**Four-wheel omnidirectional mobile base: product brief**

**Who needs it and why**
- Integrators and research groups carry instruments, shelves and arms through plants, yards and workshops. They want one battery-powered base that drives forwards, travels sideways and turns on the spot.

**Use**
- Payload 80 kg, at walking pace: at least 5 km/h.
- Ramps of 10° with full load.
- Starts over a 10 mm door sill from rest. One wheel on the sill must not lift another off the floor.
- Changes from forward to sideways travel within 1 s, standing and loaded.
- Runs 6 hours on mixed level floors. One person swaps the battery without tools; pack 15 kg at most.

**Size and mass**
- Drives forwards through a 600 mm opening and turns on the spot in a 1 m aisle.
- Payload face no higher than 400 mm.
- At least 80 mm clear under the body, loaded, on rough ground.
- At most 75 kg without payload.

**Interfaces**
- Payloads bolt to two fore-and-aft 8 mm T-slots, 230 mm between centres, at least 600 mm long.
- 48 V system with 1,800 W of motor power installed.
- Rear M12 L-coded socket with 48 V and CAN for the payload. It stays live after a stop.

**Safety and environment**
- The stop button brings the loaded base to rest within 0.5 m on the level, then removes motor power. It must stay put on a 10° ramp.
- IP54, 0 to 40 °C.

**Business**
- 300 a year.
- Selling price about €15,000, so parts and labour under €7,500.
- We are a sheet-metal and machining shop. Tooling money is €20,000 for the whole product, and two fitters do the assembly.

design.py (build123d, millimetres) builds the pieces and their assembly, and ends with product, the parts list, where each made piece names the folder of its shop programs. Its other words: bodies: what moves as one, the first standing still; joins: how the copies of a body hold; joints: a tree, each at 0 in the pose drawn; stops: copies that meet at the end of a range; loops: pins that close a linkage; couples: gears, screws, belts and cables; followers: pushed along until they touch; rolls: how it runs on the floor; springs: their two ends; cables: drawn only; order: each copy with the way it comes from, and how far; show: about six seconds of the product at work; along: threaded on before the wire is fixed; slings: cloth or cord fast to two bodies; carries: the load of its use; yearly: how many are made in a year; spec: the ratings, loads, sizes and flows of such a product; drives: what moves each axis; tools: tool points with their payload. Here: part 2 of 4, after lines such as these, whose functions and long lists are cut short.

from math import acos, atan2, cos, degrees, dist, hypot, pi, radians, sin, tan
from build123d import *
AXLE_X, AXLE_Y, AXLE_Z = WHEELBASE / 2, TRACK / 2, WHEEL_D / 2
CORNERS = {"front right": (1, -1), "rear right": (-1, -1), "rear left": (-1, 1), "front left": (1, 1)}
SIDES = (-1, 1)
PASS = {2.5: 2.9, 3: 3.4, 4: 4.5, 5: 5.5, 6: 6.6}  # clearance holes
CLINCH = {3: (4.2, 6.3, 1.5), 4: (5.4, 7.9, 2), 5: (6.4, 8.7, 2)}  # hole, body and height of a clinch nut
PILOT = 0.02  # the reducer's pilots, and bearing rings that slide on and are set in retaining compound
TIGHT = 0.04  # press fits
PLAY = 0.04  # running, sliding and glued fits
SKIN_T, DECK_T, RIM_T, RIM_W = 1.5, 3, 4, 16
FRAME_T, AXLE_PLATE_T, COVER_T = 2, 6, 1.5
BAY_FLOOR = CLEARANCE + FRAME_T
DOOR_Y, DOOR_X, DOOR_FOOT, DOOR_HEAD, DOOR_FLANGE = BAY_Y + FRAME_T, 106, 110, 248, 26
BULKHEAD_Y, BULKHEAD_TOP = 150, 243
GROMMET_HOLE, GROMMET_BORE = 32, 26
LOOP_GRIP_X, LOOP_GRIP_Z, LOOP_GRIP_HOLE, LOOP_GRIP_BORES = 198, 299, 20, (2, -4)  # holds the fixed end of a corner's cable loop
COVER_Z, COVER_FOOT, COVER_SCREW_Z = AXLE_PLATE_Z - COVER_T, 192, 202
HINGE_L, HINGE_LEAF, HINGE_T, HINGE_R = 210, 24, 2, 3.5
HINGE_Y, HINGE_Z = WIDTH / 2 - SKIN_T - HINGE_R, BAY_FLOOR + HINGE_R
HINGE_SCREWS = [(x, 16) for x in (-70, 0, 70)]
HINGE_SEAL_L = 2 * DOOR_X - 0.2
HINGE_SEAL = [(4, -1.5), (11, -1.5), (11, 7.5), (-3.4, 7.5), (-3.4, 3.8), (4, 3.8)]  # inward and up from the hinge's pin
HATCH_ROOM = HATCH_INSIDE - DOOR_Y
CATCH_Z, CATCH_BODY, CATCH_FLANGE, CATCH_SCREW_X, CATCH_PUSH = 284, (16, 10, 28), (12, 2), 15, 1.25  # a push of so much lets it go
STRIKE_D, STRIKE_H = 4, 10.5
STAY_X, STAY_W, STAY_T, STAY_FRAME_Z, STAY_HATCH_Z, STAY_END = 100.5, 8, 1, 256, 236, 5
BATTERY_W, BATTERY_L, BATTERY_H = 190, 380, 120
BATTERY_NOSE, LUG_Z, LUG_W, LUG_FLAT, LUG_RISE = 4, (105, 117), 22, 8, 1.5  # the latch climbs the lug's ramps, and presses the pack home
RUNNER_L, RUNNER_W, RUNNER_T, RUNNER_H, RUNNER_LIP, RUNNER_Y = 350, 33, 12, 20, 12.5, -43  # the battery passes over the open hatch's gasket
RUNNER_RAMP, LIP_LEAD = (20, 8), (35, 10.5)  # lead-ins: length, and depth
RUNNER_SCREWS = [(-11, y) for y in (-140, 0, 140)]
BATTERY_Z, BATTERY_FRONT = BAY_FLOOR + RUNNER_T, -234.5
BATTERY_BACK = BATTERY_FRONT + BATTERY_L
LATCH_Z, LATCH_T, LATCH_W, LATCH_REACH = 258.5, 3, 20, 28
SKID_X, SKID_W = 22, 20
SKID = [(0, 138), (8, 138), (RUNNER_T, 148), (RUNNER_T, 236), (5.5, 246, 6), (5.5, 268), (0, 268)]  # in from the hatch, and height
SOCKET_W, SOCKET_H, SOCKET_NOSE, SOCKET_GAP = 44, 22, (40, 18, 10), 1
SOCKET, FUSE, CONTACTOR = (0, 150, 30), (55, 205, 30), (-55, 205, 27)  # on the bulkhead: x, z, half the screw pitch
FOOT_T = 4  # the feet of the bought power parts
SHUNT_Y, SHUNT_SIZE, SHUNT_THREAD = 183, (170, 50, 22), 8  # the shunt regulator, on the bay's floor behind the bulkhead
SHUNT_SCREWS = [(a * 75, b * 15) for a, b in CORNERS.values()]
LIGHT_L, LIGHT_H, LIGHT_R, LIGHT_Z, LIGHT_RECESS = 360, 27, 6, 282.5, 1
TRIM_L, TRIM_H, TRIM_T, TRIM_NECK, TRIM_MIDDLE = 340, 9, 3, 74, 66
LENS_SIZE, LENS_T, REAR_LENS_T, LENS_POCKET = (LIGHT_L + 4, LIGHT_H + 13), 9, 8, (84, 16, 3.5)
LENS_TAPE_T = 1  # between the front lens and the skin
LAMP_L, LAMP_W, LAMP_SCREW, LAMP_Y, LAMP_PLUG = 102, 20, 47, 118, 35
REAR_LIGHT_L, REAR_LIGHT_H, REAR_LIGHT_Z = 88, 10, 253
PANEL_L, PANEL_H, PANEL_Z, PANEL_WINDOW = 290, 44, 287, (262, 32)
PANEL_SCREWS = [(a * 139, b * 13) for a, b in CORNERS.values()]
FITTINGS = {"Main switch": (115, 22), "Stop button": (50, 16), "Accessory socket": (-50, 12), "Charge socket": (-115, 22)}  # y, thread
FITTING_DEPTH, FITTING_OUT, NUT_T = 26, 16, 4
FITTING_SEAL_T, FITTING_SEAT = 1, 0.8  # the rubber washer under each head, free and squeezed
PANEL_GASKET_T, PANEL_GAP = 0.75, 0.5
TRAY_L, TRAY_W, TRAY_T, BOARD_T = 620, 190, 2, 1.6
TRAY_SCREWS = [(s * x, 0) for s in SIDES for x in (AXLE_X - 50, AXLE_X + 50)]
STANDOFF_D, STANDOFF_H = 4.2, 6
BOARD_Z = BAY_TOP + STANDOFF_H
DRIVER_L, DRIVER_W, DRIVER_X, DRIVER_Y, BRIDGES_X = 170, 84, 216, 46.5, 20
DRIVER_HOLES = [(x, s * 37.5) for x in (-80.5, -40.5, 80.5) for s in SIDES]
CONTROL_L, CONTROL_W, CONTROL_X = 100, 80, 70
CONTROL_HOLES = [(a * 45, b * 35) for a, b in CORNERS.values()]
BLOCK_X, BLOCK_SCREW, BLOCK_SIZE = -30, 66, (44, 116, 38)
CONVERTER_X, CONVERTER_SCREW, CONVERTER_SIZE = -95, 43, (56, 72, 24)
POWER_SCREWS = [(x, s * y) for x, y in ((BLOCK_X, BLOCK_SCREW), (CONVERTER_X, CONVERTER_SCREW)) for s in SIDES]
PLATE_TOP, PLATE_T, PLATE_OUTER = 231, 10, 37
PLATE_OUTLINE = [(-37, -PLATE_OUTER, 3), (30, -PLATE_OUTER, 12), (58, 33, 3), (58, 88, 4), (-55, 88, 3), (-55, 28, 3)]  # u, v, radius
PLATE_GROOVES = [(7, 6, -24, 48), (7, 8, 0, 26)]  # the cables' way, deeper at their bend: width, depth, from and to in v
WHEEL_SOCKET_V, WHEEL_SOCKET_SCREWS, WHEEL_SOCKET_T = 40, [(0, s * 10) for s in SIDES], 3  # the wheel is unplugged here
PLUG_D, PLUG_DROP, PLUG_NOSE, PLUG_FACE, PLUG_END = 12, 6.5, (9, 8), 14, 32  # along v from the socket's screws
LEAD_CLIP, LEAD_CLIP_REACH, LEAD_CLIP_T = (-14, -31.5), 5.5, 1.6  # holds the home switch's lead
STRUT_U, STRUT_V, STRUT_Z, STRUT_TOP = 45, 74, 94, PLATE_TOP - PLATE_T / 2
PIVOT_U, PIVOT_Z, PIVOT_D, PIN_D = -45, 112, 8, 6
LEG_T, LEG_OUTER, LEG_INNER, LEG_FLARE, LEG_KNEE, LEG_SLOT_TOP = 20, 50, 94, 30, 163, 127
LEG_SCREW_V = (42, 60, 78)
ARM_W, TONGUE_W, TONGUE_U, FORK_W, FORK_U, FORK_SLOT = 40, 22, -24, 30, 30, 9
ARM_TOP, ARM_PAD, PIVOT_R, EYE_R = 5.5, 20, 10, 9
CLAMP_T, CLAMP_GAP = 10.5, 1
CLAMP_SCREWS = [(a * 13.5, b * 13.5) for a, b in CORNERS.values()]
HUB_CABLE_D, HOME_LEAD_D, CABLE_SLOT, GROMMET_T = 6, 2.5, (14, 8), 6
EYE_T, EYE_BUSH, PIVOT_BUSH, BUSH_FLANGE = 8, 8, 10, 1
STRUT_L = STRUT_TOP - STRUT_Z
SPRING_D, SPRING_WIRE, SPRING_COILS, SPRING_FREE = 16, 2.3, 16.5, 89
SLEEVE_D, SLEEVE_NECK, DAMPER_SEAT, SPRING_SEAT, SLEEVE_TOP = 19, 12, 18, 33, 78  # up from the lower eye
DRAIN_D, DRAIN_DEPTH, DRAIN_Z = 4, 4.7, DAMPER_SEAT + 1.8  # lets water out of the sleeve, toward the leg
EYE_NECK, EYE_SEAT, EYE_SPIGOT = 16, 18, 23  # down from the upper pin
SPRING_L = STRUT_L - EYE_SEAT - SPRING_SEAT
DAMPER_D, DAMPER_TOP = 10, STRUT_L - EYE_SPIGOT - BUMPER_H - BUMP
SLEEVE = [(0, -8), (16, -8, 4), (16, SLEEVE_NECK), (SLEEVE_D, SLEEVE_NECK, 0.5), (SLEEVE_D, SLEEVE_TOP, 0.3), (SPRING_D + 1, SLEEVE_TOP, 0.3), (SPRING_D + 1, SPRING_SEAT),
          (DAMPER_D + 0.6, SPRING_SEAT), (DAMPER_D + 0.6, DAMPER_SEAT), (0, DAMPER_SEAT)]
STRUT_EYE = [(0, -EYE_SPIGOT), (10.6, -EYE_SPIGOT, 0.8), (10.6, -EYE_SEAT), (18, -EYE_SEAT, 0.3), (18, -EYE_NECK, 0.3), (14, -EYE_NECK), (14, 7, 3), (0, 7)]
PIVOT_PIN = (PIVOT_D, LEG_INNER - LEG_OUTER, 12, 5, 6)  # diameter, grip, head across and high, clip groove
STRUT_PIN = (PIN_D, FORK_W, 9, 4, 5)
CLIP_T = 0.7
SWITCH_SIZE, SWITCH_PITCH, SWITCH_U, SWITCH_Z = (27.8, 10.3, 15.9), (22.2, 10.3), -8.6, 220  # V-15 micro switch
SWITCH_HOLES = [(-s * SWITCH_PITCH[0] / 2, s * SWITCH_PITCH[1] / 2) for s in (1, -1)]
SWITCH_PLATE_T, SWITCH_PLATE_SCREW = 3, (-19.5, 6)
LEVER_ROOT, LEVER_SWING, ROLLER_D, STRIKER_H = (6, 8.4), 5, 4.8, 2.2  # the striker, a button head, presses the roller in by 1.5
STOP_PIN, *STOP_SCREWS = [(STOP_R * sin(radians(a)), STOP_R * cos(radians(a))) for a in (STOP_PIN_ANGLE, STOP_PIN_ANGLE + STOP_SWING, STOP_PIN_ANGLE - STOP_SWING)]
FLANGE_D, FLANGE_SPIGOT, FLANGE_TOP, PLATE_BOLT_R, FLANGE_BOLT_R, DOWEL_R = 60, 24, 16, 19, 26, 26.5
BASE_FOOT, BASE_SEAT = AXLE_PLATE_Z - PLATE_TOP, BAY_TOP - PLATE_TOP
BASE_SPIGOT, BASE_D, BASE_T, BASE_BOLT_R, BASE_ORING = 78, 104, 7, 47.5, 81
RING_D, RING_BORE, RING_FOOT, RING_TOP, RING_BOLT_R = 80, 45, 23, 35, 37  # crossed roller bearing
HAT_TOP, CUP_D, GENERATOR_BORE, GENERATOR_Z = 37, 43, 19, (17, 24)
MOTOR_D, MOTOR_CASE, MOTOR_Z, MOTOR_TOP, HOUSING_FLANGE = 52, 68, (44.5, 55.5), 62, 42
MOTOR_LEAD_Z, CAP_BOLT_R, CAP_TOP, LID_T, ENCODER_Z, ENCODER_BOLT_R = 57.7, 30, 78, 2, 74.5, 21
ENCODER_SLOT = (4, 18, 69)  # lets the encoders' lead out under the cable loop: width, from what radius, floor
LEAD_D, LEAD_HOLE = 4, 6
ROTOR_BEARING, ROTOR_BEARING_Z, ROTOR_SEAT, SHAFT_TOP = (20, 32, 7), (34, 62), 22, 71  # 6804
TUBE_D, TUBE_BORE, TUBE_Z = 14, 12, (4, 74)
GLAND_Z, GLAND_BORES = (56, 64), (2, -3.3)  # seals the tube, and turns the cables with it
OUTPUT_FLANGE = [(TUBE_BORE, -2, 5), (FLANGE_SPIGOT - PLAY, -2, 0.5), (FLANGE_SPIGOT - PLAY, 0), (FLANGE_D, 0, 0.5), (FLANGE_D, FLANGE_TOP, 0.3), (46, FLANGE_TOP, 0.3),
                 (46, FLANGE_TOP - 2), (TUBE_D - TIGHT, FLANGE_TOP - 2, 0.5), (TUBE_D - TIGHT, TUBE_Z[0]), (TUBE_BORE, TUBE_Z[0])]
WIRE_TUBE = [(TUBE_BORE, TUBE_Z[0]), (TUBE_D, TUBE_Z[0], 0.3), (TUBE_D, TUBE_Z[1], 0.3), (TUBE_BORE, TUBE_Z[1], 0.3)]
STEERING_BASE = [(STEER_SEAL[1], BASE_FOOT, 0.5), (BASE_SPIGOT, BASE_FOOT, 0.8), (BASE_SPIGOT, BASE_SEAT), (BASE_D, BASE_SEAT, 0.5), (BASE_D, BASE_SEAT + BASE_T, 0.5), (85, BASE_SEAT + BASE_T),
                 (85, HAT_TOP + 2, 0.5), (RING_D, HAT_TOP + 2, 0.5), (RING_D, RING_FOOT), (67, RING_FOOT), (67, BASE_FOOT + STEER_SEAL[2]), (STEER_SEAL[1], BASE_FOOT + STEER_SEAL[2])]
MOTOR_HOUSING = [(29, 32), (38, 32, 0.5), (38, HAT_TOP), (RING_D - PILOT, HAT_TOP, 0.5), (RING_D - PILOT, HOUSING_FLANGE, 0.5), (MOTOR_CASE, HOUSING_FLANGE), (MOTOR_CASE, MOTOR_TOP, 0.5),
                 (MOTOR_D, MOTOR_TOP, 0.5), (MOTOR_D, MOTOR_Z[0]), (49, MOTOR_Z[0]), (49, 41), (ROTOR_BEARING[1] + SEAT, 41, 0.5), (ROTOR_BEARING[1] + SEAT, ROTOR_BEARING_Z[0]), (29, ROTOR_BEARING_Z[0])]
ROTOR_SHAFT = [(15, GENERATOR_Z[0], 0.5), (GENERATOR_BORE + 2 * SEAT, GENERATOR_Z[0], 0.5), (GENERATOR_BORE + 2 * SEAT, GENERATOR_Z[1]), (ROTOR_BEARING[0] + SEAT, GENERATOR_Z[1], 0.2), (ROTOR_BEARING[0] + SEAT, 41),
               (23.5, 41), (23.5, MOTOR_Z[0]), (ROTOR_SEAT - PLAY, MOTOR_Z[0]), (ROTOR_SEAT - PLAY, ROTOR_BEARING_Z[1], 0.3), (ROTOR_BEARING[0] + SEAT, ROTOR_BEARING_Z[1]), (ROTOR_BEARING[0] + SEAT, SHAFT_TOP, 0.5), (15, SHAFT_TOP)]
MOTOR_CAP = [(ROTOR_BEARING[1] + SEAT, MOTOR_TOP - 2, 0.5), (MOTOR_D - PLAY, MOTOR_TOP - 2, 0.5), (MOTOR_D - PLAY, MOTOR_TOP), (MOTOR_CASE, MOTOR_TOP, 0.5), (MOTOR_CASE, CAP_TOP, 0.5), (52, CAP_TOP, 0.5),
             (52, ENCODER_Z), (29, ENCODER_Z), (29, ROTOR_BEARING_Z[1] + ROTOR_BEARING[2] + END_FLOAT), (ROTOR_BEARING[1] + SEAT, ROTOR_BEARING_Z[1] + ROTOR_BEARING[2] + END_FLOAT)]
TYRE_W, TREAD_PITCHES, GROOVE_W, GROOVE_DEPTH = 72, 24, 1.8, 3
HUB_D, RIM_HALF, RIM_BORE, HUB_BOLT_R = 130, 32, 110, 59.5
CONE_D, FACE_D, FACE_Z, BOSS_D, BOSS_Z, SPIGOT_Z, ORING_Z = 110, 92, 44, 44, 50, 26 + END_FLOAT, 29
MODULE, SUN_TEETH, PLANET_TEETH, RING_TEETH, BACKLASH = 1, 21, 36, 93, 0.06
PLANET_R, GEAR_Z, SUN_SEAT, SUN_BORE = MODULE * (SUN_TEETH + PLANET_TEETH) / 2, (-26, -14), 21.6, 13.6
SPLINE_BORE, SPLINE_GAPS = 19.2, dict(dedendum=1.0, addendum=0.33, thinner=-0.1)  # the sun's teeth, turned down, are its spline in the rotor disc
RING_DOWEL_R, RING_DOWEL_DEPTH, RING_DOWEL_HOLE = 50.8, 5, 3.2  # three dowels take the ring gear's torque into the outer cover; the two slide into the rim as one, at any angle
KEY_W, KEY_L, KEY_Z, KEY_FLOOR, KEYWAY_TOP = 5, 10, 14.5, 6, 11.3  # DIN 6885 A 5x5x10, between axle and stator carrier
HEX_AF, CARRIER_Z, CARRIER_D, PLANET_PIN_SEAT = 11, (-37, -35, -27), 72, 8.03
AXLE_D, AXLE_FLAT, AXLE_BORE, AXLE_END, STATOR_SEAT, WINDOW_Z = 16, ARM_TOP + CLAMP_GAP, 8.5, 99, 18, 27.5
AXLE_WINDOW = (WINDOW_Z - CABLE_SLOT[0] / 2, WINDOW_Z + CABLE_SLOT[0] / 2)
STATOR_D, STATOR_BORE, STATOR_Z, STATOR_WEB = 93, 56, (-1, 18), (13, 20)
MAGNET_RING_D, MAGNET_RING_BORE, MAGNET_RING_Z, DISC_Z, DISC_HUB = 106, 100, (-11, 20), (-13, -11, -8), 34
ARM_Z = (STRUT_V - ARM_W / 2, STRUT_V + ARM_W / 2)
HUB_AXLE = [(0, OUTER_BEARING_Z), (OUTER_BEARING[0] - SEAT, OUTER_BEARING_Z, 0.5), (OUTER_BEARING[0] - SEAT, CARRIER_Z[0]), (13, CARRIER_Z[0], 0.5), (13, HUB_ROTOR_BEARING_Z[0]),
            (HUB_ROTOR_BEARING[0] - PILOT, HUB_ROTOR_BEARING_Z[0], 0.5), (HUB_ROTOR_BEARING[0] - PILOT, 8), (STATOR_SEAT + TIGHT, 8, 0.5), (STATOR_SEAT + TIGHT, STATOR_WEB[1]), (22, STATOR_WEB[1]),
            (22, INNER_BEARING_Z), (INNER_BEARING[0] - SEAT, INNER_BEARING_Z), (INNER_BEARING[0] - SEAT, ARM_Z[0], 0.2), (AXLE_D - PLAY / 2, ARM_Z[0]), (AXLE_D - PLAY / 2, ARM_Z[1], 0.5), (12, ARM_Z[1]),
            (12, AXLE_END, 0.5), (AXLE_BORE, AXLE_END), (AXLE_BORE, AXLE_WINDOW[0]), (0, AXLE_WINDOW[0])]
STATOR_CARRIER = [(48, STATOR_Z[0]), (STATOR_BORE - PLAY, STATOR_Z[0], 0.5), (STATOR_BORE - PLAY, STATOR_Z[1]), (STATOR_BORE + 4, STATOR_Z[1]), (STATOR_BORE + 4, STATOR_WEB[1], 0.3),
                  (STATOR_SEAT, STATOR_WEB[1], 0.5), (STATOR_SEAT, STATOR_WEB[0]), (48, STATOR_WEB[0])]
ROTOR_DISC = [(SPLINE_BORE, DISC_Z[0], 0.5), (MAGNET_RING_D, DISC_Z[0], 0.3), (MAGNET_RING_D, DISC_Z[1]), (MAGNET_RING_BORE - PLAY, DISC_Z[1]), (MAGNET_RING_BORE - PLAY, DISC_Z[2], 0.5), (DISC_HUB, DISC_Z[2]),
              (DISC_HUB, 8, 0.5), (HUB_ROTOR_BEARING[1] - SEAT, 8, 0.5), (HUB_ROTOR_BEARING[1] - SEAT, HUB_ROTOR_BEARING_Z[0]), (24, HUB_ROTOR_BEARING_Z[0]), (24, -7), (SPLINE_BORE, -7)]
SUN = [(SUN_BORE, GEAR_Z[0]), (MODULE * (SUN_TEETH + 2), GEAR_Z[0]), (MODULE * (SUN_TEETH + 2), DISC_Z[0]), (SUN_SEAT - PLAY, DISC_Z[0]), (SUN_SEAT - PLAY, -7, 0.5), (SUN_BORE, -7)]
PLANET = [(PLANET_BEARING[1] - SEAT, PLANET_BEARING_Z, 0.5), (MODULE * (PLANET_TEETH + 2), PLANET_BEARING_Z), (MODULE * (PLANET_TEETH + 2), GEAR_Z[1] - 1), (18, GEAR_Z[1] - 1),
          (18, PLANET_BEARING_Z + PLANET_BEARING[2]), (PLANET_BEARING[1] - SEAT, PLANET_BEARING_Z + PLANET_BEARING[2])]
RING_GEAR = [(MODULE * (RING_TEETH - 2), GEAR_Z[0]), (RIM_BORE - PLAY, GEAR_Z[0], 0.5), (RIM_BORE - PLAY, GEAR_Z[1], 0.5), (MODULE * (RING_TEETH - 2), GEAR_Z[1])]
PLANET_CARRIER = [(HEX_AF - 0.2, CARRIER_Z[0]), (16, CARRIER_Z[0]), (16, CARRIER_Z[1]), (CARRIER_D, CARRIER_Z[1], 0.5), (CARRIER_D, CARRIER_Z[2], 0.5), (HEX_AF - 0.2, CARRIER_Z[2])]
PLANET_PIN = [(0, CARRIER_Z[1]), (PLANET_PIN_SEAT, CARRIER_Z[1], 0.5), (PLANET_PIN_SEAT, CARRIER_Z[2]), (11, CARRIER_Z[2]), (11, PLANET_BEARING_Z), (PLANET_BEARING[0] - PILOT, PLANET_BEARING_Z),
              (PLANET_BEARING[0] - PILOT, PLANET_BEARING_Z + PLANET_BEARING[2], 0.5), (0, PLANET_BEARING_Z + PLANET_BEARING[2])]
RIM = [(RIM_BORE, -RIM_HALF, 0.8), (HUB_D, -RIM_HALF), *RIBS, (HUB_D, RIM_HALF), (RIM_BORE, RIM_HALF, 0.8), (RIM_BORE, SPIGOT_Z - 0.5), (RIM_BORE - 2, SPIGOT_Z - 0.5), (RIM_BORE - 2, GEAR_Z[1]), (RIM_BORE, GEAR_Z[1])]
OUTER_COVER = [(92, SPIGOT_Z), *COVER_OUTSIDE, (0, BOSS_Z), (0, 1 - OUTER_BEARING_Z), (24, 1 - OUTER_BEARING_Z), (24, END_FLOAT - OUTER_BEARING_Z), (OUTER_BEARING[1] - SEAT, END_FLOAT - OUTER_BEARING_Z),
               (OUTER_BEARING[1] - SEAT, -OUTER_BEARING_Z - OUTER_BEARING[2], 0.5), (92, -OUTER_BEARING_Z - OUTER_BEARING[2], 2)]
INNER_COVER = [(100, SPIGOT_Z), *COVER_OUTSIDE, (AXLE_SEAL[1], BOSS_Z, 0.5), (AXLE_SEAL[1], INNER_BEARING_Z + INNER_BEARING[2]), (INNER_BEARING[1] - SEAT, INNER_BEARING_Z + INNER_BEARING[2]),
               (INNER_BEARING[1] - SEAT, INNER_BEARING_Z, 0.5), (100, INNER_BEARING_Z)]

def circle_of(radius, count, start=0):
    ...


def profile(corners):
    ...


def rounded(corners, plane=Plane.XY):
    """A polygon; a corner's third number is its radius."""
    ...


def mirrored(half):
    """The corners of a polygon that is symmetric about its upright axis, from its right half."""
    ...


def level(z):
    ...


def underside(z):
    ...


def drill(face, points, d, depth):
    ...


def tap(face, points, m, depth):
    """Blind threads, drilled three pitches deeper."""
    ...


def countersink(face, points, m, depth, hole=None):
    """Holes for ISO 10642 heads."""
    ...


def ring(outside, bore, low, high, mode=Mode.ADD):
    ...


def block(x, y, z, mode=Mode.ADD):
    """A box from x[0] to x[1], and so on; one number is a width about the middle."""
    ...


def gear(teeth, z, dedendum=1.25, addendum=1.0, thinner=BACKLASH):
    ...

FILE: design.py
def make_hinge_leaf(fixed):
    """One half of a weld-on hinge, about its pin along x."""
    knuckle = HINGE_L / 5
    with BuildPart() as leaf:
        if fixed:
            block(HINGE_L, (0, HINGE_LEAF), (-HINGE_R, HINGE_T - HINGE_R))
            drill(level(HINGE_T - HINGE_R), HINGE_SCREWS, CLINCH[3][0], HINGE_T)
        else:
            block(HINGE_L, (-HINGE_R, HINGE_T - HINGE_R), (0, HINGE_LEAF))
        for k in range(-2, 3):
            with Locations(Location((k * knuckle, 0, 0), (0, 90, 0))):
                if (k % 2 == 0) == fixed:
                    Cylinder(HINGE_R - 0.1, knuckle - 0.2)
                else:
                    Box(2 * HINGE_R + 1, 2 * HINGE_R + 1, knuckle + 0.2, mode=Mode.SUBTRACT)
        Cylinder(1.5 if fixed else 1.55, HINGE_L - 0.2, rotation=(0, 90, 0), mode=Mode.ADD if fixed else Mode.SUBTRACT)
    return leaf.part


def make_hinge_seal():
    """The gasket's bottom run: it stands on the fixed leaf, bridges the knuckles and presses on the moving leaf; drawn at its free size."""
    with BuildPart() as seal:
        extrude(rounded(HINGE_SEAL, Plane.YZ), HINGE_SEAL_L / 2, both=True)
    return seal.part


def make_catch():
    """A push-to-open latch, on the door frame's outer face; its jaws and spring lie inside, undrawn."""
    (width, height, depth), (flange_h, flange_t) = CATCH_BODY, CATCH_FLANGE
    with BuildPart() as catch:
        with BuildSketch():
            SlotCenterToCenter(2 * CATCH_SCREW_X, flange_h)
        extrude(amount=flange_t)
        block(width, height, (-depth, 0))
        drill(level(flange_t), [(s * CATCH_SCREW_X, 0) for s in SIDES], PASS[3], flange_t)
        drill(level(flange_t), [(0, 0)], STRIKE_D + 2, flange_t + STRIKE_H - HATCH_ROOM + CATCH_PUSH)
    return catch.part


def make_strike():
    """The latch's other half, on the hatch's inner face."""
    with BuildPart() as strike:
        block(20, 12, (0, 1.5))
        revolve(profile([(0, 0), (2.5, 0), (2.5, STRIKE_H - 3), (STRIKE_D, STRIKE_H - 3), (STRIKE_D, STRIKE_H, 1), (0, STRIKE_H)]), Axis.Z)
    return strike.part


def make_hatch_stay():
    """A strap that is taut when the hatch lies level; it hangs folded behind the shut hatch. The door frame's outer face is y = 0."""
    taut = hypot(STAY_HATCH_Z - HINGE_Z + HINGE_Y - DOOR_Y, STAY_FRAME_Z - BAY_FLOOR)
    r = HATCH_ROOM / 2
    fold = (STAY_FRAME_Z + STAY_HATCH_Z + pi * (r - STAY_T / 2) - taut) / 2
    with BuildPart() as stay:
        with BuildSketch(Plane.YZ):
            with Locations((-r, fold)):
                Circle(r)
                Circle(r - STAY_T, mode=Mode.SUBTRACT)
                Rectangle(2 * r, r, align=(Align.CENTER, Align.MIN), mode=Mode.SUBTRACT)
        extrude(amount=STAY_W / 2, both=True)
        for y, z in ((-STAY_T, STAY_FRAME_Z), (-HATCH_ROOM, STAY_HATCH_Z)):
            block(STAY_W, (y, y + STAY_T), (fold, z + STAY_END))
            drill(Plane.XZ.offset(-y), [(0, z)], 3.2, STAY_T)
    return stay.part


def make_skid():
    """On the open hatch it carries the battery, level with the runners. On the shut one it stands beside the battery's latch and locks it;
    a latch that was left open lies in its way, so the hatch can't be shut."""
    with BuildPart() as skid:
        extrude(rounded(SKID, Plane.YZ), SKID_W / 2, both=True)
    return skid.part


def make_runner():
    """The battery slides on its step and is guided by its lip; both have a lead-in at each end."""
    half, (ramp_l, ramp_h), (lead_l, lead_w) = RUNNER_L / 2, RUNNER_RAMP, LIP_LEAD
    end = half - ramp_l - 2
    with BuildPart() as runner:
        extrude(rounded(mirrored([(half, 0), (half, RUNNER_T - ramp_h), (half - ramp_l, RUNNER_T)]), Plane.YZ.offset(RUNNER_LIP)), RUNNER_W, dir=(-1, 0, 0))
        lip = [(RUNNER_LIP, -end), (RUNNER_LIP, end), (lead_w, end), (0, end - lead_l), (0, lead_l - end), (lead_w, -end)]
        extrude(rounded(lip, level(RUNNER_T)), RUNNER_H - RUNNER_T, dir=(0, 0, 1))
        drill(level(RUNNER_T), RUNNER_SCREWS, 3, RUNNER_T)
    return runner.part


def make_battery():
    """From its front face inward: the latch's lug, a recessed handle and a gauge, a lid seam, and the plug's pocket in a chamfered nose."""
    proud = -DOOR_Y - BATTERY_FRONT
    with BuildPart() as battery:
        with BuildSketch(Plane.XZ):
            with Locations((0, BATTERY_H / 2)):
                RectangleRounded(BATTERY_W, BATTERY_H, 5)
        extrude(amount=-BATTERY_L)
        chamfer(battery.edges().group_by(Axis.Y)[-1], BATTERY_NOSE)
        extrude(rounded(mirrored([(LUG_W / 2, 0), (LUG_W / 2, proud + LUG_RISE), (LUG_FLAT / 2, proud)]), level(LUG_Z[0])), LUG_Z[1] - LUG_Z[0], dir=(0, 0, 1))
        with BuildSketch(Plane.XZ):
            with Locations((0, 56)):
                RectangleRounded(120, 60, 10)
        extrude(amount=-32, mode=Mode.SUBTRACT)
        with Locations(Location((0, 8, 56), (0, 90, 0))):
            Cylinder(7, 120)
        drill(Plane.XZ, [(x, 104) for x in (48, 58, 68, 78)], 5, 1)
        with BuildSketch(level(BATTERY_H)):
            with Locations((0, BATTERY_L / 2)):
                Rectangle(BATTERY_W - 24, BATTERY_L - 24)
                Rectangle(BATTERY_W - 26, BATTERY_L - 26, mode=Mode.SUBTRACT)
        extrude(amount=-1, mode=Mode.SUBTRACT)
        z = SOCKET[1] - BATTERY_Z
        block(SOCKET_NOSE[0] + 0.4, (BATTERY_L - SOCKET_NOSE[2], BATTERY_L), (z - SOCKET_NOSE[1] / 2 - 0.2, z + SOCKET_NOSE[1] / 2 + 0.2), Mode.SUBTRACT)
    return battery.part


def latch_swing():
    """How far the battery's latch turns either way, until its tip meets the flange of the hatch's catch."""
    tip, x, z = LATCH_REACH - LATCH_W / 2, CATCH_SCREW_X, CATCH_Z - LATCH_Z
    apart, touch = hypot(x, z), (LATCH_W + CATCH_FLANGE[0]) / 2
    return degrees(atan2(x, -z) - acos((tip ** 2 + apart ** 2 - touch ** 2) / (2 * tip * apart)))


def make_battery_latch():
    """A turn-button that presses the battery onto its buffers."""
    with BuildPart() as latch:
        with BuildSketch():
            with Locations((0, (LATCH_W / 2 - LATCH_REACH) / 2)):
                SlotOverall(LATCH_REACH + LATCH_W / 2, LATCH_W, rotation=90)
            Circle(2.6, mode=Mode.SUBTRACT)
        extrude(amount=LATCH_T)
    return latch.part


def mounting_foot(length, width, half_pitch):
    """The mounting foot of a bought power part, for two M4 screws along x."""
    with BuildSketch() as sketch:
        RectangleRounded(length, width, 4)
        with Locations(*[(s * half_pitch, 0) for s in SIDES]):
            Circle(PASS[4] / 2, mode=Mode.SUBTRACT)
    extrude(sketch.sketch, FOOT_T)


def make_battery_socket():
    face = BATTERY_BACK + SOCKET_GAP - BULKHEAD_Y - FRAME_T
    with BuildPart() as socket:
        mounting_foot(70, 28, SOCKET[2])
        block(SOCKET_W, SOCKET_H, (face, 12))
        block(*SOCKET_NOSE[:2], (face - SOCKET_NOSE[2], face))
        chamfer(socket.edges().group_by(Axis.Z)[0], 1.5)
    return socket.part


def make_fuse_holder():
    with BuildPart() as holder:
        mounting_foot(72, 26, FUSE[2])
        block(48, 26, (FOOT_T, 18))
        block(22, 18, (18, 24))
    return holder.part


def make_contactor():
    with BuildPart() as contactor:
        mounting_foot(66, 42, CONTACTOR[2])
        revolve(profile([(0, FOOT_T), (42, FOOT_T), (42, 40, 2), (0, 40)]), Axis.Z)
        with Locations((-10, 0, 42.5), (10, 0, 42.5)):
            Cylinder(5, 5)
    return contactor.part


def make_shunt_regulator():
    length, width, height = SHUNT_SIZE
    with BuildPart() as shunt:
        block(length, width, (0, height))
        with GridLocations(1, 8, 1, 5):  # cooling fins
            block(length, 4, (height - 4, height), Mode.SUBTRACT)
        tap(underside(0), SHUNT_SCREWS, 3, SHUNT_THREAD)
    return shunt.part


# ================================================================ Lights and rear panel
def lamp_seat(x):
    """A pocket for the diodes and two threads for their board, in a lens whose back lies on z = 0."""
    with BuildSketch() as sketch:
        with Locations((x, 0)):
            RectangleRounded(*LENS_POCKET[:2], 3.5)
    extrude(sketch.sketch, LENS_POCKET[2], mode=Mode.SUBTRACT)
    drill(level(REAR_LENS_T), [(x + s * LAMP_SCREW, 0) for s in SIDES], 3, REAR_LENS_T)


def make_front_lens():
    with BuildPart() as lens:
        block(*LENS_SIZE, (0, LENS_T))
        with BuildSketch(level(LENS_T)):
            RectangleRounded(LIGHT_L - 1, LIGHT_H, LIGHT_R)
        extrude(amount=-LIGHT_RECESS, mode=Mode.SUBTRACT)
        for s in SIDES:
            lamp_seat(s * LAMP_Y)
    return lens.part


def make_lens_tape():
    """Double-sided acrylic foam tape: it holds and seals the front lens, and lets it grow and shrink on the steel skin."""
    with BuildPart() as tape:
        with BuildSketch():
            Rectangle(*LENS_SIZE)
            RectangleRounded(LIGHT_L, LIGHT_H, LIGHT_R, mode=Mode.SUBTRACT)
        extrude(amount=LENS_TAPE_T)
    return tape.part


def make_light_trim():
    high = LIGHT_H / 2 - 0.4
    top = [(TRIM_L / 2, TRIM_H / 2, 3), (TRIM_NECK, TRIM_H / 2), (TRIM_MIDDLE, high)]
    with BuildPart() as trim:
        extrude(rounded(mirrored([*[(c[0], -c[1], *c[2:]) for c in top[::-1]], *top])), TRIM_T, dir=(0, 0, 1))
    return trim.part


def make_rear_lens():
    with BuildPart() as lens:
        block(LAMP_L + 4, LAMP_W + 4, (0, REAR_LENS_T))
        with BuildSketch(level(REAR_LENS_T)):
            RectangleRounded(REAR_LIGHT_L, REAR_LIGHT_H, 3)
        extrude(amount=2 * SKIN_T)
        lamp_seat(0)
    return lens.part


def make_rear_panel():
    """Its x is the robot's y."""
    with BuildPart() as panel:
        with BuildSketch():
            RectangleRounded(PANEL_L, PANEL_H, 5)
        extrude(amount=SKIN_T)
        drill(level(SKIN_T), PANEL_SCREWS, PASS[3], SKIN_T)
        for y, thread in FITTINGS.values():
            drill(level(SKIN_T), [(y, 0)], thread + 0.3, SKIN_T)
    return panel.part


def make_panel_gasket():
    """Drawn at its free thickness."""
    with BuildPart() as gasket:
        with BuildSketch():
            RectangleRounded(PANEL_L, PANEL_H, 5)
            RectangleRounded(*PANEL_WINDOW, 4, mode=Mode.SUBTRACT)
        extrude(amount=PANEL_GASKET_T)
        drill(level(PANEL_GASKET_T), PANEL_SCREWS, 7.4, PANEL_GASKET_T)
    return gasket.part


def make_fitting(name):
    """A panel fitting; z = 0 is the panel's outer face."""
    d, seat = FITTINGS[name][1], FITTING_SEAT
    head = {"Main switch": [(28, seat), (28, 3, 0.5), (24, 3), (24, 10, 1), (0, 10)],
            "Stop button": [(22, seat), (22, 3), (16, 3), (16, 6), (30, 8), (30, 11), (22, 13), (0, 13)],
            "Accessory socket": [(21, seat), (21, 2.5, 0.5), (13, 2.5), (13, 8), (10, 8), (10, 3), (8.6, 3), (8.6, 7.5, 0.3), (0, 7.5)],
            "Charge socket": [(30, seat), (30, 5, 0.5), (23, 5), (23, FITTING_OUT, 1), (0, FITTING_OUT)]}[name]
    with BuildPart() as fitting:
        revolve(profile([(0, -FITTING_DEPTH), (d - 2, -FITTING_DEPTH), (d - 2, -10), (d, -10), (d, seat), *head]), Axis.Z)
        if name == "Main switch":
            block(7, 22, (10, FITTING_OUT))
        if name == "Accessory socket":  # four female contacts, sunk in their insulator
            drill(level(7.5), circle_of(2.6, 4, 45), 1.6, 6)
    return fitting.part


def make_fitting_seal(d):
    """Drawn at its free thickness."""
    return make_ring(d + 5, d, 0, FITTING_SEAL_T)


def make_panel_nut(d):
    with BuildPart() as nut:
        with BuildSketch():
            RegularPolygon(d / 2 + 2, 6, major_radius=False)
            Circle(d / 2, mode=Mode.SUBTRACT)
        extrude(amount=NUT_T)
    return nut.part


# ================================================================ Electronics
def board_places():
    """The four drivers, each with its wheel channel toward the robot's middle."""
    return [Location((a * DRIVER_X, b * DRIVER_Y, BOARD_Z), 90 - 90 * a) for a, b in CORNERS.values()]


STANDOFFS = [(a * (DRIVER_X + x), b * DRIVER_Y + y) for a, b in CORNERS.values() for x, y in DRIVER_HOLES] + [(CONTROL_X + x, y) for x, y in CONTROL_HOLES]


def make_tray():
    """Carries the electronics, and spreads the drivers' heat into the axle plates."""
    with BuildPart() as tray:
        with BuildSketch():
            RectangleRounded(TRAY_L, TRAY_W, 4)
        extrude(amount=TRAY_T)
        drill(level(TRAY_T), STANDOFFS, STANDOFF_D, TRAY_T)
        drill(level(TRAY_T), POWER_SCREWS, CLINCH[4][0], TRAY_T)
        drill(level(TRAY_T), TRAY_SCREWS, PASS[4], TRAY_T)
    return tray.part


def board(length, width, holes):
    with BuildPart() as bare:
        with BuildSketch():
            RectangleRounded(length, width, 2)
        extrude(amount=BOARD_T)
        drill(level(BOARD_T), holes, 3.2, BOARD_T)
    return bare.part


def make_driver_board():
    return board(DRIVER_L, DRIVER_W, DRIVER_HOLES)


def make_control_board():
    return board(CONTROL_L, CONTROL_W, CONTROL_HOLES)


def make_lamp_board():
    return board(LAMP_L, LAMP_W, [(s * LAMP_SCREW, 0) for s in SIDES])


def make_slab(length, width, height):
    with BuildPart() as slab:
        with BuildSketch():
            RectangleRounded(length, width, 2)
        extrude(amount=height)
    return slab.part


def make_distribution_block():
    width, length, height = BLOCK_SIZE
    with BuildPart() as box:
        mounting_foot(2 * BLOCK_SCREW + 14, width, BLOCK_SCREW)
        block(length, width, (FOOT_T, height))
        with GridLocations(16, 1, 6, 1):  # blade fuses
            block(4, 12, (height, height + 5))
    return box.part


def make_converter():
    width, length, height = CONVERTER_SIZE
    with BuildPart() as converter:
        mounting_foot(2 * CONVERTER_SCREW + 14, width, CONVERTER_SCREW)
        block(length, width, (FOOT_T, height))
        with GridLocations(8, 1, 8, 1):  # cooling fins
            block(4, width, (height - 5, height), Mode.SUBTRACT)
    return converter.part


def grommet_rim(hole):
    return [(hole + 5, -2, 0.8), (hole + 5, 0), (hole, 0), (hole, FRAME_T), (hole + 5, FRAME_T), (hole + 5, FRAME_T + 2, 0.8)]


def make_grommet():
    return make_turned([(GROMMET_BORE, -2, 0.8), *grommet_rim(GROMMET_HOLE), (GROMMET_BORE, FRAME_T + 2, 0.8)])


def cable_seal(corners, places):
    """A rubber plug that grips a corner's motor cable and its home switch's lead, at two places along x."""
    with BuildPart() as seal:
        revolve(profile(corners), Axis.Z)
        for x, d in zip(places, (HUB_CABLE_D, HOME_LEAD_D)):
            drill(level(corners[-1][1]), [(x, 0)], d, corners[-1][1] - corners[0][1])
    return seal.part


def make_loop_grip():
    return cable_seal([(0, -2), *grommet_rim(LOOP_GRIP_HOLE), (0, FRAME_T + 2)], LOOP_GRIP_BORES)


# ================================================================ Steering actuator; x points inboard, except on the output flange
def make_output_flange():
    with BuildPart() as flange:
        revolve(profile(OUTPUT_FLANGE), Axis.Z)
        tap(underside(0), circle_of(PLATE_BOLT_R, 6), 5, 9)
        drill(underside(0), circle_of(FLANGE_BOLT_R, 6, 30), PASS[3], FLANGE_TOP)
        drill(underside(0), circle_of(FLANGE_BOLT_R, 6, 30), 6, 3.5)
        drill(underside(0), [(DOWEL_R, 0)], 2.98, 6)
    return flange.part


def make_turned(corners):
    """A piece that is finished on the lathe."""
    with BuildPart() as piece:
        revolve(profile(corners), Axis.Z)
    return piece.part


def make_wire_tube():
    return make_turned(WIRE_TUBE)


def make_tube_gland():
    """Drawn at its free size."""
    return cable_seal([(0, GLAND_Z[0]), (TUBE_BORE + 1, GLAND_Z[0], 1), (TUBE_BORE + 1, GLAND_Z[1]), (0, GLAND_Z[1])], GLAND_BORES)


def make_rotor_shaft():
    return make_turned(ROTOR_SHAFT)


def make_steering_base():
    with BuildPart() as base:
        revolve(profile(STEERING_BASE), Axis.Z)
        ring(BASE_ORING + 4.8, BASE_ORING - 0.8, BASE_SEAT, BASE_SEAT + 1.5, Mode.SUBTRACT)
        drill(level(BASE_SEAT + BASE_T), circle_of(BASE_BOLT_R, 6), PASS[5], BASE_T)
        tap(level(RING_FOOT), circle_of(RING_BOLT_R, 6, 30), 3, 7)
    return base.part


def make_motor_housing():
    with BuildPart() as housing:
        revolve(profile(MOTOR_HOUSING), Axis.Z)
        drill(level(HOUSING_FLANGE), circle_of(RING_BOLT_R, 6, 30), PASS[3], HOUSING_FLANGE - HAT_TOP)
        tap(level(MOTOR_TOP), circle_of(CAP_BOLT_R, 3, 60), 3, 8)
        drill(Plane.YZ.offset(MOTOR_CASE / 2), [(0, MOTOR_LEAD_Z)], LEAD_HOLE, 10)
    return housing.part


def make_motor_cap():
    with BuildPart() as cap:
        revolve(profile(MOTOR_CAP), Axis.Z)
        drill(level(CAP_TOP), circle_of(CAP_BOLT_R, 3, 60), PASS[3], CAP_TOP - MOTOR_TOP)
        tap(level(ENCODER_Z), circle_of(ENCODER_BOLT_R, 2, 90), 2.5, 5.5)
        width, start, floor = ENCODER_SLOT
        with BuildSketch(level(floor)):
            with Locations((start + MOTOR_CASE / 4, 0)):
                SlotOverall(MOTOR_CASE / 2, width)
        extrude(amount=CAP_TOP - floor, mode=Mode.SUBTRACT)
    return cap.part


def make_encoder_lid():
    with BuildPart() as lid:
        ring(MOTOR_CASE, 28, 0, LID_T)
        countersink(level(LID_T), circle_of(CAP_BOLT_R, 3, 60), 3, LID_T)
    return lid.part


def make_roller_ring(outer):
    with BuildPart() as bearing:
        if outer:
            ring(RING_D - PILOT, 66, RING_FOOT, RING_TOP)
            drill(level(RING_TOP), circle_of(RING_BOLT_R, 6, 30), PASS[3], RING_TOP - RING_FOOT)
        else:
            ring(65.5, RING_BORE, RING_FOOT, RING_TOP - 0.5)
            drill(level(RING_TOP), circle_of(FLANGE_BOLT_R, 6), 3, RING_TOP - RING_FOOT)
        chamfer(bearing.edges().filter_by(GeomType.CIRCLE).filter_by(lambda e: e.radius > 20), 0.4)
    return bearing.part


def make_circular_spline():
    """One spigot centres it in the output bearing's inner ring, the other centres the output flange on it."""
    with BuildPart() as spline:
        ring(FLANGE_D - 0.2, CUP_D + 0.2, FLANGE_TOP, RING_FOOT)
        ring(46 - PILOT, CUP_D + 0.2, FLANGE_TOP - 1.5, FLANGE_TOP)
        revolve(profile([(CUP_D + 0.2, RING_FOOT), (RING_BORE - PILOT / 2, RING_FOOT), (RING_BORE - PILOT / 2, RING_FOOT + 3, 0.3), (CUP_D + 0.2, RING_FOOT + 3)]), Axis.Z)
        drill(level(RING_FOOT), circle_of(FLANGE_BOLT_R, 6), PASS[3], RING_FOOT - FLANGE_TOP)
    return spline.part


def make_flexspline():
    with BuildPart() as hat:
        revolve(profile([(CUP_D - 1, FLANGE_TOP), (CUP_D, FLANGE_TOP), (CUP_D, RING_TOP), (RING_D - PILOT, RING_TOP), (RING_D - PILOT, HAT_TOP), (67, HAT_TOP), (67, RING_TOP + 0.6), (CUP_D - 1, RING_TOP + 0.6)]), Axis.Z)
        drill(level(HAT_TOP), circle_of(RING_BOLT_R, 6, 30), PASS[3], HAT_TOP - RING_TOP)
    return hat.part


def make_ring(outside, bore, low, high):
    """A plain bought ring: a bush, a washer, an encoder's magnet."""
    with BuildPart() as plain:
        ring(outside, bore, low, high)
    return plain.part


def make_steering_stator():
    """Twelve wound teeth."""
    with BuildPart() as stator:
        ring(MOTOR_D - PLAY, 47, *MOTOR_Z)
        with PolarLocations(0, 12):
            block((15.5, 24), 4, MOTOR_Z)
            block((17, 23.2), 8.4, (MOTOR_Z[0] - 2.5, MOTOR_Z[1] + 4))
    return stator.part


def make_motor_magnet():
    bore, foot = ROTOR_BEARING[0] + PLAY, ROTOR_BEARING_Z[1] + ROTOR_BEARING[2]
    return make_turned([(bore, foot), (23, foot), (23, foot + 0.5), (28, foot + 0.5), (28, ENCODER_Z - 1), (22, ENCODER_Z - 1), (22, SHAFT_TOP), (bore, SHAFT_TOP)])


def make_encoder_board():
    with BuildPart() as sensor:
        ring(50, 15, ENCODER_Z, ENCODER_Z + BOARD_T)
        drill(level(ENCODER_Z + BOARD_T), circle_of(ENCODER_BOLT_R, 2, 90), PASS[2.5], BOARD_T)
    return sensor.part


def make_seal(bore, outside, width):
    """A lip seal; its lip is drawn free."""
    return make_turned([(bore + 2, 0), (outside + PLAY, 0, 0.3), (outside + PLAY, width, 0.3), (outside - 2, width), (outside - 2, 1.2), (bore + 4, 1.2), (bore + 2, width - 0.5), (bore - 0.2, width - 1.5)])

# ================================================================ Bracket, swing arm and strut
def make_top_plate():
    """x is u and y is v, at the front right and rear left corners."""
    with BuildPart() as plate:
        extrude(rounded(PLATE_OUTLINE), PLATE_T, dir=(0, 0, -1))
        with BuildSketch():
            Circle(FLANGE_SPIGOT / 2)
            with Locations((STRUT_U, STRUT_V)):
                RectangleRounded(20, FORK_SLOT, 3.2)
        extrude(amount=-PLATE_T, mode=Mode.SUBTRACT)
        for width, depth, start, end in PLATE_GROOVES:
            with BuildSketch(level(-PLATE_T)):
                with Locations((0, (start + end) / 2)):
                    SlotOverall(end - start, width, rotation=90)
            extrude(amount=depth, mode=Mode.SUBTRACT)
        drill(underside(-PLATE_T), circle_of(PLATE_BOLT_R, 6), PASS[5], PLATE_T)
        drill(underside(-PLATE_T), circle_of(PLATE_BOLT_R, 6), 9.5, 5.5)
        countersink(level(0), [(PIVOT_U, v) for v in LEG_SCREW_V], 6, PLATE_T)
        drill(level(0), [(DOWEL_R, 0)], 3.02, PLATE_T)
        tap(underside(-PLATE_T), [(u, -v) for u, v in (LEAD_CLIP, *[(u, WHEEL_SOCKET_V) for _, u in WHEEL_SOCKET_SCREWS])], 3, 6)
        drill(level(0), [STOP_PIN], PIN_D - 0.02, PLATE_T)
        inner = Plane(origin=(STRUT_U, PLATE_OUTLINE[3][1], -PLATE_T / 2), z_dir=(0, 1, 0))
        drill(inner, [(0, 0)], PIN_D - 0.02, 25)
        drill(inner, [(0, 0)], PIN_D - 0.2, 26)
        tap(Plane.XZ.offset(PLATE_OUTER), [(SWITCH_U + u, SWITCH_Z + z - PLATE_TOP) for u, z in (SWITCH_HOLES[0], SWITCH_PLATE_SCREW)], 3, 9)
    return plate.part


def make_mirrored_top_plate():
    with BuildPart() as plate:
        add(mirror(make_top_plate(), Plane.XZ, mode=Mode.PRIVATE))
    return plate.part


def barrel(d, start, end, mode=Mode.ADD):
    """A length of the wheel's socket or plug, along x under the top plate."""
    with Locations(Location(((start + end) / 2, 0, -PLUG_DROP), (0, 90, 0))):
        Cylinder(d / 2, end - start, mode=mode)


def make_wheel_socket():
    """Moulded onto the lead that climbs the steering axis; its tail lies in the top plate's groove."""
    with BuildPart() as socket:
        with BuildSketch():
            SlotCenterToCenter(2 * WHEEL_SOCKET_SCREWS[1][1], 9, rotation=90)
        extrude(amount=-WHEEL_SOCKET_T)
        block((-8, 3), HUB_CABLE_D + 0.6, (-2, HUB_CABLE_D - 0.1))
        barrel(PLUG_D, -4, PLUG_FACE)
        barrel(PLUG_NOSE[0], PLUG_FACE - PLUG_NOSE[1], PLUG_FACE, Mode.SUBTRACT)
        drill(level(0), WHEEL_SOCKET_SCREWS, PASS[3], WHEEL_SOCKET_T)
    return socket.part


def make_wheel_plug():
    """Moulded onto the hub motor's cable; its nose seals by its press."""
    with BuildPart() as plug:
        barrel(PLUG_D, PLUG_FACE, PLUG_END)
        barrel(PLUG_NOSE[0] + TIGHT, PLUG_FACE - PLUG_NOSE[1] + 0.5, PLUG_FACE)
        chamfer([plug.edges().group_by(Axis.X)[k][0] for k in (0, -1)], 0.8)
    return plug.part


def make_lead_clip():
    """A P-clip; its loop lies along y, on +x."""
    with BuildPart() as clip:
        block((-3.2, LEAD_CLIP_REACH), 6, (0, LEAD_CLIP_T))
        with Locations(Location((LEAD_CLIP_REACH, 0, 2.1), (90, 0, 0))):
            Cylinder(2.05, 6)
            Cylinder(1.25, 6, mode=Mode.SUBTRACT)
        drill(level(LEAD_CLIP_T), [(0, 0)], 3.2, LEAD_CLIP_T)
    return clip.part


def leg_outline():
    """x is v; heights are from the pivot."""
    top, slot, half = PLATE_TOP - PLATE_T - PIVOT_Z, LEG_SLOT_TOP - PIVOT_Z, TONGUE_W / 2 + BUSH_FLANGE + 0.1
    fork = [(STRUT_V - half, -PIVOT_R), (STRUT_V - half, slot, 4.5), (STRUT_V + half, slot, 4.5), (STRUT_V + half, -PIVOT_R)]
    return rounded([(LEG_OUTER, -PIVOT_R), *fork, (LEG_INNER, -PIVOT_R), (LEG_INNER, top), (LEG_FLARE, top), (LEG_OUTER, LEG_KNEE - PIVOT_Z, 8)], Plane.XZ)


def make_leg():
    top = PLATE_TOP - PLATE_T - PIVOT_Z
    with BuildPart() as leg:
        extrude(leg_outline(), LEG_T / 2, both=True)
        with BuildSketch(Plane.YZ):
            Circle(PIVOT_R)
            Rectangle(LEG_T, top, align=(Align.CENTER, Align.MIN))
        extrude(amount=LEG_INNER, mode=Mode.INTERSECT)
        drill(Plane.YZ.offset(LEG_INNER), [(0, 0)], PIVOT_D, LEG_INNER)
        tap(level(top), [(v, 0) for v in LEG_SCREW_V], 6, 12)
    return leg.part


def tangent(point, centre, radius, side):
    a = atan2(point[1] - centre[1], point[0] - centre[0]) + side * acos(radius / dist(point, centre))
    return centre[0] + radius * cos(a), centre[1] + radius * sin(a)


ARM_PIVOT, ARM_EYE = (PIVOT_U, PIVOT_Z - AXLE_Z), (STRUT_U, STRUT_Z - AXLE_Z)


def arm_outline():
    neck, nose, heel = (TONGUE_U, ARM_TOP), (ARM_PAD, ARM_TOP), (-3, -15)  # the heel keeps its height above the floor as the arm swings
    with BuildSketch(Plane.XZ) as sketch:
        with BuildLine():
            top = Polyline(tangent(neck, ARM_PIVOT, PIVOT_R, 1), neck, nose, tangent(nose, ARM_EYE, EYE_R, -1))
            bottom = Polyline(tangent(heel, ARM_EYE, EYE_R, 1), heel, tangent(heel, ARM_PIVOT, PIVOT_R, -1))
            ThreePointArc(top @ 1, (ARM_EYE[0] + EYE_R, ARM_EYE[1]), bottom @ 0)
            ThreePointArc(bottom @ 1, (ARM_PIVOT[0] - PIVOT_R, ARM_PIVOT[1]), top @ 0)
        make_face()
        fillet([sketch.vertices().sort_by_distance((*p, 0))[0] for p in (neck, heel)], 7)
    return sketch.sketch


def make_swing_arm():
    """About the axle, which lies along y."""
    with BuildPart() as arm:
        extrude(arm_outline(), ARM_W / 2, both=True)
        for s in SIDES:
            block((-70, TONGUE_U), (s * TONGUE_W / 2, s * ARM_W), 80, Mode.SUBTRACT)
            block((FORK_U, 70), (s * FORK_W / 2, s * ARM_W), 80, Mode.SUBTRACT)
        with BuildSketch():
            with Locations((FORK_U + 20, 0)):
                SlotOverall(40, FORK_SLOT)
        extrude(amount=40, both=True, mode=Mode.SUBTRACT)
        side = Plane.XZ.offset(ARM_W / 2)
        drill(side, [(0, 0)], AXLE_D, ARM_W)
        block(AXLE_D, ARM_W, (0, ARM_TOP), Mode.SUBTRACT)
        drill(side, [ARM_PIVOT], PIVOT_BUSH, ARM_W)
        drill(side, [ARM_EYE], PIN_D, ARM_W)
        tap(level(ARM_TOP), CLAMP_SCREWS, 5, 11.5)
    return arm.part


def make_axle_clamp():
    """Bears on the axle's flat; the motor's cable rises through its slot."""
    with BuildPart() as clamp:
        with BuildSketch():
            RectangleRounded(2 * ARM_PAD, ARM_W, 3)
            SlotOverall(*CABLE_SLOT, rotation=90, mode=Mode.SUBTRACT)
        extrude(amount=CLAMP_T)
        drill(level(CLAMP_T), CLAMP_SCREWS, PASS[5], CLAMP_T)
        drill(level(CLAMP_T), CLAMP_SCREWS, 9.5, 5.5)
    return clamp.part


def pin_profile(d, grip, head_d, head_h, groove):
    d -= PLAY
    clip = (-grip - 0.1, -grip - 0.15 - CLIP_T)
    return [(0, -grip - 2.5), (d, -grip - 2.5, 0.4), (d, clip[1]), (groove, clip[1]), (groove, clip[0]), (d, clip[0]), (d, 0), (head_d, 0, 0.2), (head_d, head_h, 0.6), (0, head_h)]


def make_pivot_pin():
    return make_turned(pin_profile(*PIVOT_PIN))


def make_strut_pin():
    return make_turned(pin_profile(*STRUT_PIN))


def eye_flats(neck):
    """Two flats from the end to the neck, and the seat of a bush."""
    for s in SIDES:
        block(SLEEVE_D, (s * EYE_T / 2, s * SLEEVE_D), (neck, -neck), Mode.SUBTRACT)
    drill(Plane.XZ.offset(EYE_T / 2), [(0, 0)], EYE_BUSH, EYE_T)


def make_strut_sleeve():
    with BuildPart() as sleeve:
        revolve(profile(SLEEVE), Axis.Z)
        eye_flats(SLEEVE_NECK)
        tap(level(DAMPER_SEAT), [(0, 0)], 5, 8.5)
        drill(Plane((-SLEEVE_D / 2, 0, DRAIN_Z), z_dir=(-1, 0, 0)), [(0, 0)], DRAIN_D, DRAIN_DEPTH)
    return sleeve.part


def make_strut_eye():
    with BuildPart() as eye:
        revolve(profile(STRUT_EYE), Axis.Z)
        eye_flats(-EYE_NECK)
        tap(underside(-EYE_SPIGOT), [(0, 0)], 4, 8.5)
    return eye.part


def make_spring():
    return make_ring(SPRING_D, SPRING_D - 2 * SPRING_WIRE, 0, SPRING_L)


def make_damper_body():
    """Heights from the lower eye."""
    return make_turned([(0, DAMPER_SEAT - 7), (5, DAMPER_SEAT - 7, 0.5), (5, DAMPER_SEAT), (DAMPER_D, DAMPER_SEAT, 0.3), (DAMPER_D, DAMPER_TOP, 0.5), (4.08, DAMPER_TOP), (4.08, DAMPER_TOP - 3),
                        (8, DAMPER_TOP - 3), (8, DAMPER_SEAT + 3), (0, DAMPER_SEAT + 3)])


def make_damper_rod():
    piston, tip = DAMPER_TOP - 3, STRUT_L - EYE_SPIGOT + 7
    return make_turned([(0, piston - 10), (7.92, piston - 10), (7.92, piston), (4, piston), (4, tip, 0.4), (0, tip)])


def make_switch_plate():
    with BuildPart() as plate:
        extrude(rounded([(-24.5, -8.5, 2), (15, -8.5, 2), (15, 10.5, 2), (-24.5, 10.5, 2)], Plane.XZ), SWITCH_PLATE_T / 2, both=True)
        face = Plane.XZ.offset(SWITCH_PLATE_T / 2)
        drill(face, [SWITCH_HOLES[0], SWITCH_PLATE_SCREW], PASS[3], SWITCH_PLATE_T)
        drill(face, [SWITCH_HOLES[1]], 3, SWITCH_PLATE_T)
    return plate.part


def make_home_switch():
    length, width, height = SWITCH_SIZE
    with BuildPart() as switch:
        with BuildSketch(Plane.XZ):
            RectangleRounded(length, height, 2.5)
        extrude(amount=width / 2, both=True)
        for tab in (-3, 2.5):
            block((-length / 2 - 8, -length / 2), 4.8, (tab - 0.4, tab + 0.4))
        drill(Plane.XZ.offset(width / 2), SWITCH_HOLES, 3.1, width)
    return switch.part


def make_home_lever():
    """Drawn pressed, its roller under the striker."""
    (root_x, root_z), x, z = LEVER_ROOT, SWITCH_HOLES[0][0], COVER_Z - STRIKER_H - ROLLER_D / 2 - SWITCH_Z
    with BuildPart() as lever:
        extrude(rounded([(root_x, root_z - 0.4), (root_x, root_z + 0.4), (x, z - 1), (x, z - 1.8)], Plane.XZ), 2, both=True)
        with Locations(Location((x, 0, z), (90, 0, 0))):
            Cylinder(ROLLER_D / 2, ROLLER_D)
    return lever.part


# ================================================================ Hub motor; z runs inboard along the axle and x is up
AXLE_SLOTS = [(*AXLE_WINDOW, CABLE_SLOT[1]), (STRUT_V - 12, STRUT_V + 5, HUB_CABLE_D + 1)]  # from, to, width


def make_axle():
    with BuildPart() as axle:
        revolve(profile(HUB_AXLE), Axis.Z)
        with BuildSketch(level(CARRIER_Z[0])):
            Circle(8)
            RegularPolygon((HEX_AF - PLAY) / 2, 6, major_radius=False, mode=Mode.SUBTRACT)
        extrude(amount=CARRIER_Z[2] - CARRIER_Z[0], mode=Mode.SUBTRACT)
        block((AXLE_FLAT, AXLE_D), AXLE_D, ARM_Z, Mode.SUBTRACT)
        with BuildSketch(Plane.YZ):
            for start, end, width in AXLE_SLOTS:
                with Locations((0, (start + end) / 2)):
                    SlotOverall(end - start, width, rotation=90)
        extrude(amount=AXLE_D, mode=Mode.SUBTRACT)
        with BuildSketch(Plane.YZ.offset(KEY_FLOOR)):
            with Locations((0, KEY_Z)):
                SlotOverall(KEY_L, KEY_W, rotation=90)
        extrude(amount=KEY_W, mode=Mode.SUBTRACT)
    return axle.part


def make_axle_plug():
    """Drawn at its free size."""
    return make_turned([(0, AXLE_END - 6), (AXLE_BORE + 0.5, AXLE_END - 6, 0.8), (AXLE_BORE + 0.5, AXLE_END), (0, AXLE_END)])


def make_axle_grommet():
    """Seals the cable where it enters the axle and where it leaves the clamp; drawn at its free size."""
    with BuildPart() as grommet:
        with BuildSketch(Plane.YZ):
            SlotOverall(*[size + 0.3 for size in CABLE_SLOT], rotation=90)
            Circle(HUB_CABLE_D / 2, mode=Mode.SUBTRACT)
        extrude(amount=GROMMET_T)
    return grommet.part


def make_stator_carrier():
    with BuildPart() as carrier:
        revolve(profile(STATOR_CARRIER), Axis.Z)
        block((0, KEYWAY_TOP), KEY_W + PLAY, STATOR_WEB, Mode.SUBTRACT)
        drill(level(STATOR_WEB[1]), circle_of(18, 6), 8, STATOR_WEB[1] - STATOR_WEB[0])
    return carrier.part


def make_hub_stator():
    """Eighteen wound teeth, and the block where the cable is joined."""
    low, high = STATOR_Z
    with BuildPart() as stator:
        ring(STATOR_BORE + 10, STATOR_BORE, low, high)
        with PolarLocations(0, 18):
            block((32, STATOR_D / 2 - 2), 5, STATOR_Z)
            block((STATOR_D / 2 - 2.5, STATOR_D / 2 - 0.5), 13, STATOR_Z)
            block((34, 43), 11, (low - 5, high + 5))
        block((34, 43), 11, (high + 5, high + 11))
    return stator.part


def make_magnet_ring():
    """A steel ring with twenty magnets."""
    with BuildPart() as rotor:
        ring(MAGNET_RING_D, MAGNET_RING_BORE, *MAGNET_RING_Z)
        with PolarLocations(0, 20):
            block((STATOR_D / 2 + 0.5, MAGNET_RING_BORE / 2 + 0.1), 13, STATOR_Z)
    return rotor.part


def make_rotor_disc():
    with BuildPart() as disc:
        revolve(profile(ROTOR_DISC), Axis.Z)
        extrude(gear(SUN_TEETH, DISC_Z[0], **SPLINE_GAPS), 7, dir=(0, 0, 1), mode=Mode.SUBTRACT)
        drill(level(DISC_Z[2]), circle_of(34, 6), 20, DISC_Z[2] - DISC_Z[0])
    return disc.part


def make_sun():
    with BuildPart() as sun:
        revolve(profile(SUN), Axis.Z)
        extrude(gear(SUN_TEETH, GEAR_Z[0]), 20, dir=(0, 0, 1), mode=Mode.INTERSECT)
    return sun.part


def make_planet():
    with BuildPart() as planet:
        revolve(profile(PLANET), Axis.Z)
        extrude(gear(PLANET_TEETH, GEAR_Z[0]), 20, dir=(0, 0, 1), mode=Mode.INTERSECT)
    return planet.part


RING_GAPS = dict(dedendum=1.1, addendum=1.25, thinner=-BACKLASH)


def make_ring_gear():
    with BuildPart() as wheel:
        revolve(profile(RING_GEAR), Axis.Z)
        extrude(gear(RING_TEETH, GEAR_Z[0], **RING_GAPS), 20, dir=(0, 0, 1), mode=Mode.SUBTRACT)
        drill(level(GEAR_Z[1]), circle_of(RING_DOWEL_R, 3, -180 / RING_TEETH), RING_DOWEL_HOLE, GEAR_Z[1] - GEAR_Z[0])
    return wheel.part


def make_planet_carrier():
    with BuildPart() as carrier:
        revolve(profile(PLANET_CARRIER), Axis.Z)
        with BuildSketch(level(CARRIER_Z[0])):
            RegularPolygon(HEX_AF / 2, 6, major_radius=False)
        extrude(amount=CARRIER_Z[2] - CARRIER_Z[0], mode=Mode.SUBTRACT)
        drill(level(CARRIER_Z[2]), circle_of(PLANET_R, 3), 8, CARRIER_Z[2] - CARRIER_Z[1])
        drill(level(CARRIER_Z[2]), circle_of(22, 3, 60), 20, CARRIER_Z[2] - CARRIER_Z[1])
    return carrier.part


def make_planet_pin():
    return make_turned(PLANET_PIN)


def make_rim():
    with BuildPart() as rim:
        revolve(profile(RIM), Axis.Z)
        for face in (level(RIM_HALF), underside(-RIM_HALF)):
            tap(face, circle_of(HUB_BOLT_R, 6), 4, 9.5)
    return rim.part


def hub_cover(corners):
    with BuildPart() as cover:
        revolve(profile(corners), Axis.Z)
        drill(level(TYRE_W / 2), circle_of(HUB_BOLT_R, 6), PASS[4], TYRE_W / 2 - RIM_HALF)
    return cover.part


def make_outer_cover():
    with BuildPart() as cover:
        add(hub_cover(OUTER_COVER))
        drill(underside(SPIGOT_Z), circle_of(RING_DOWEL_R, 3), 2.98, RING_DOWEL_DEPTH)
    return cover.part


def make_inner_cover():
    return hub_cover(INNER_COVER)
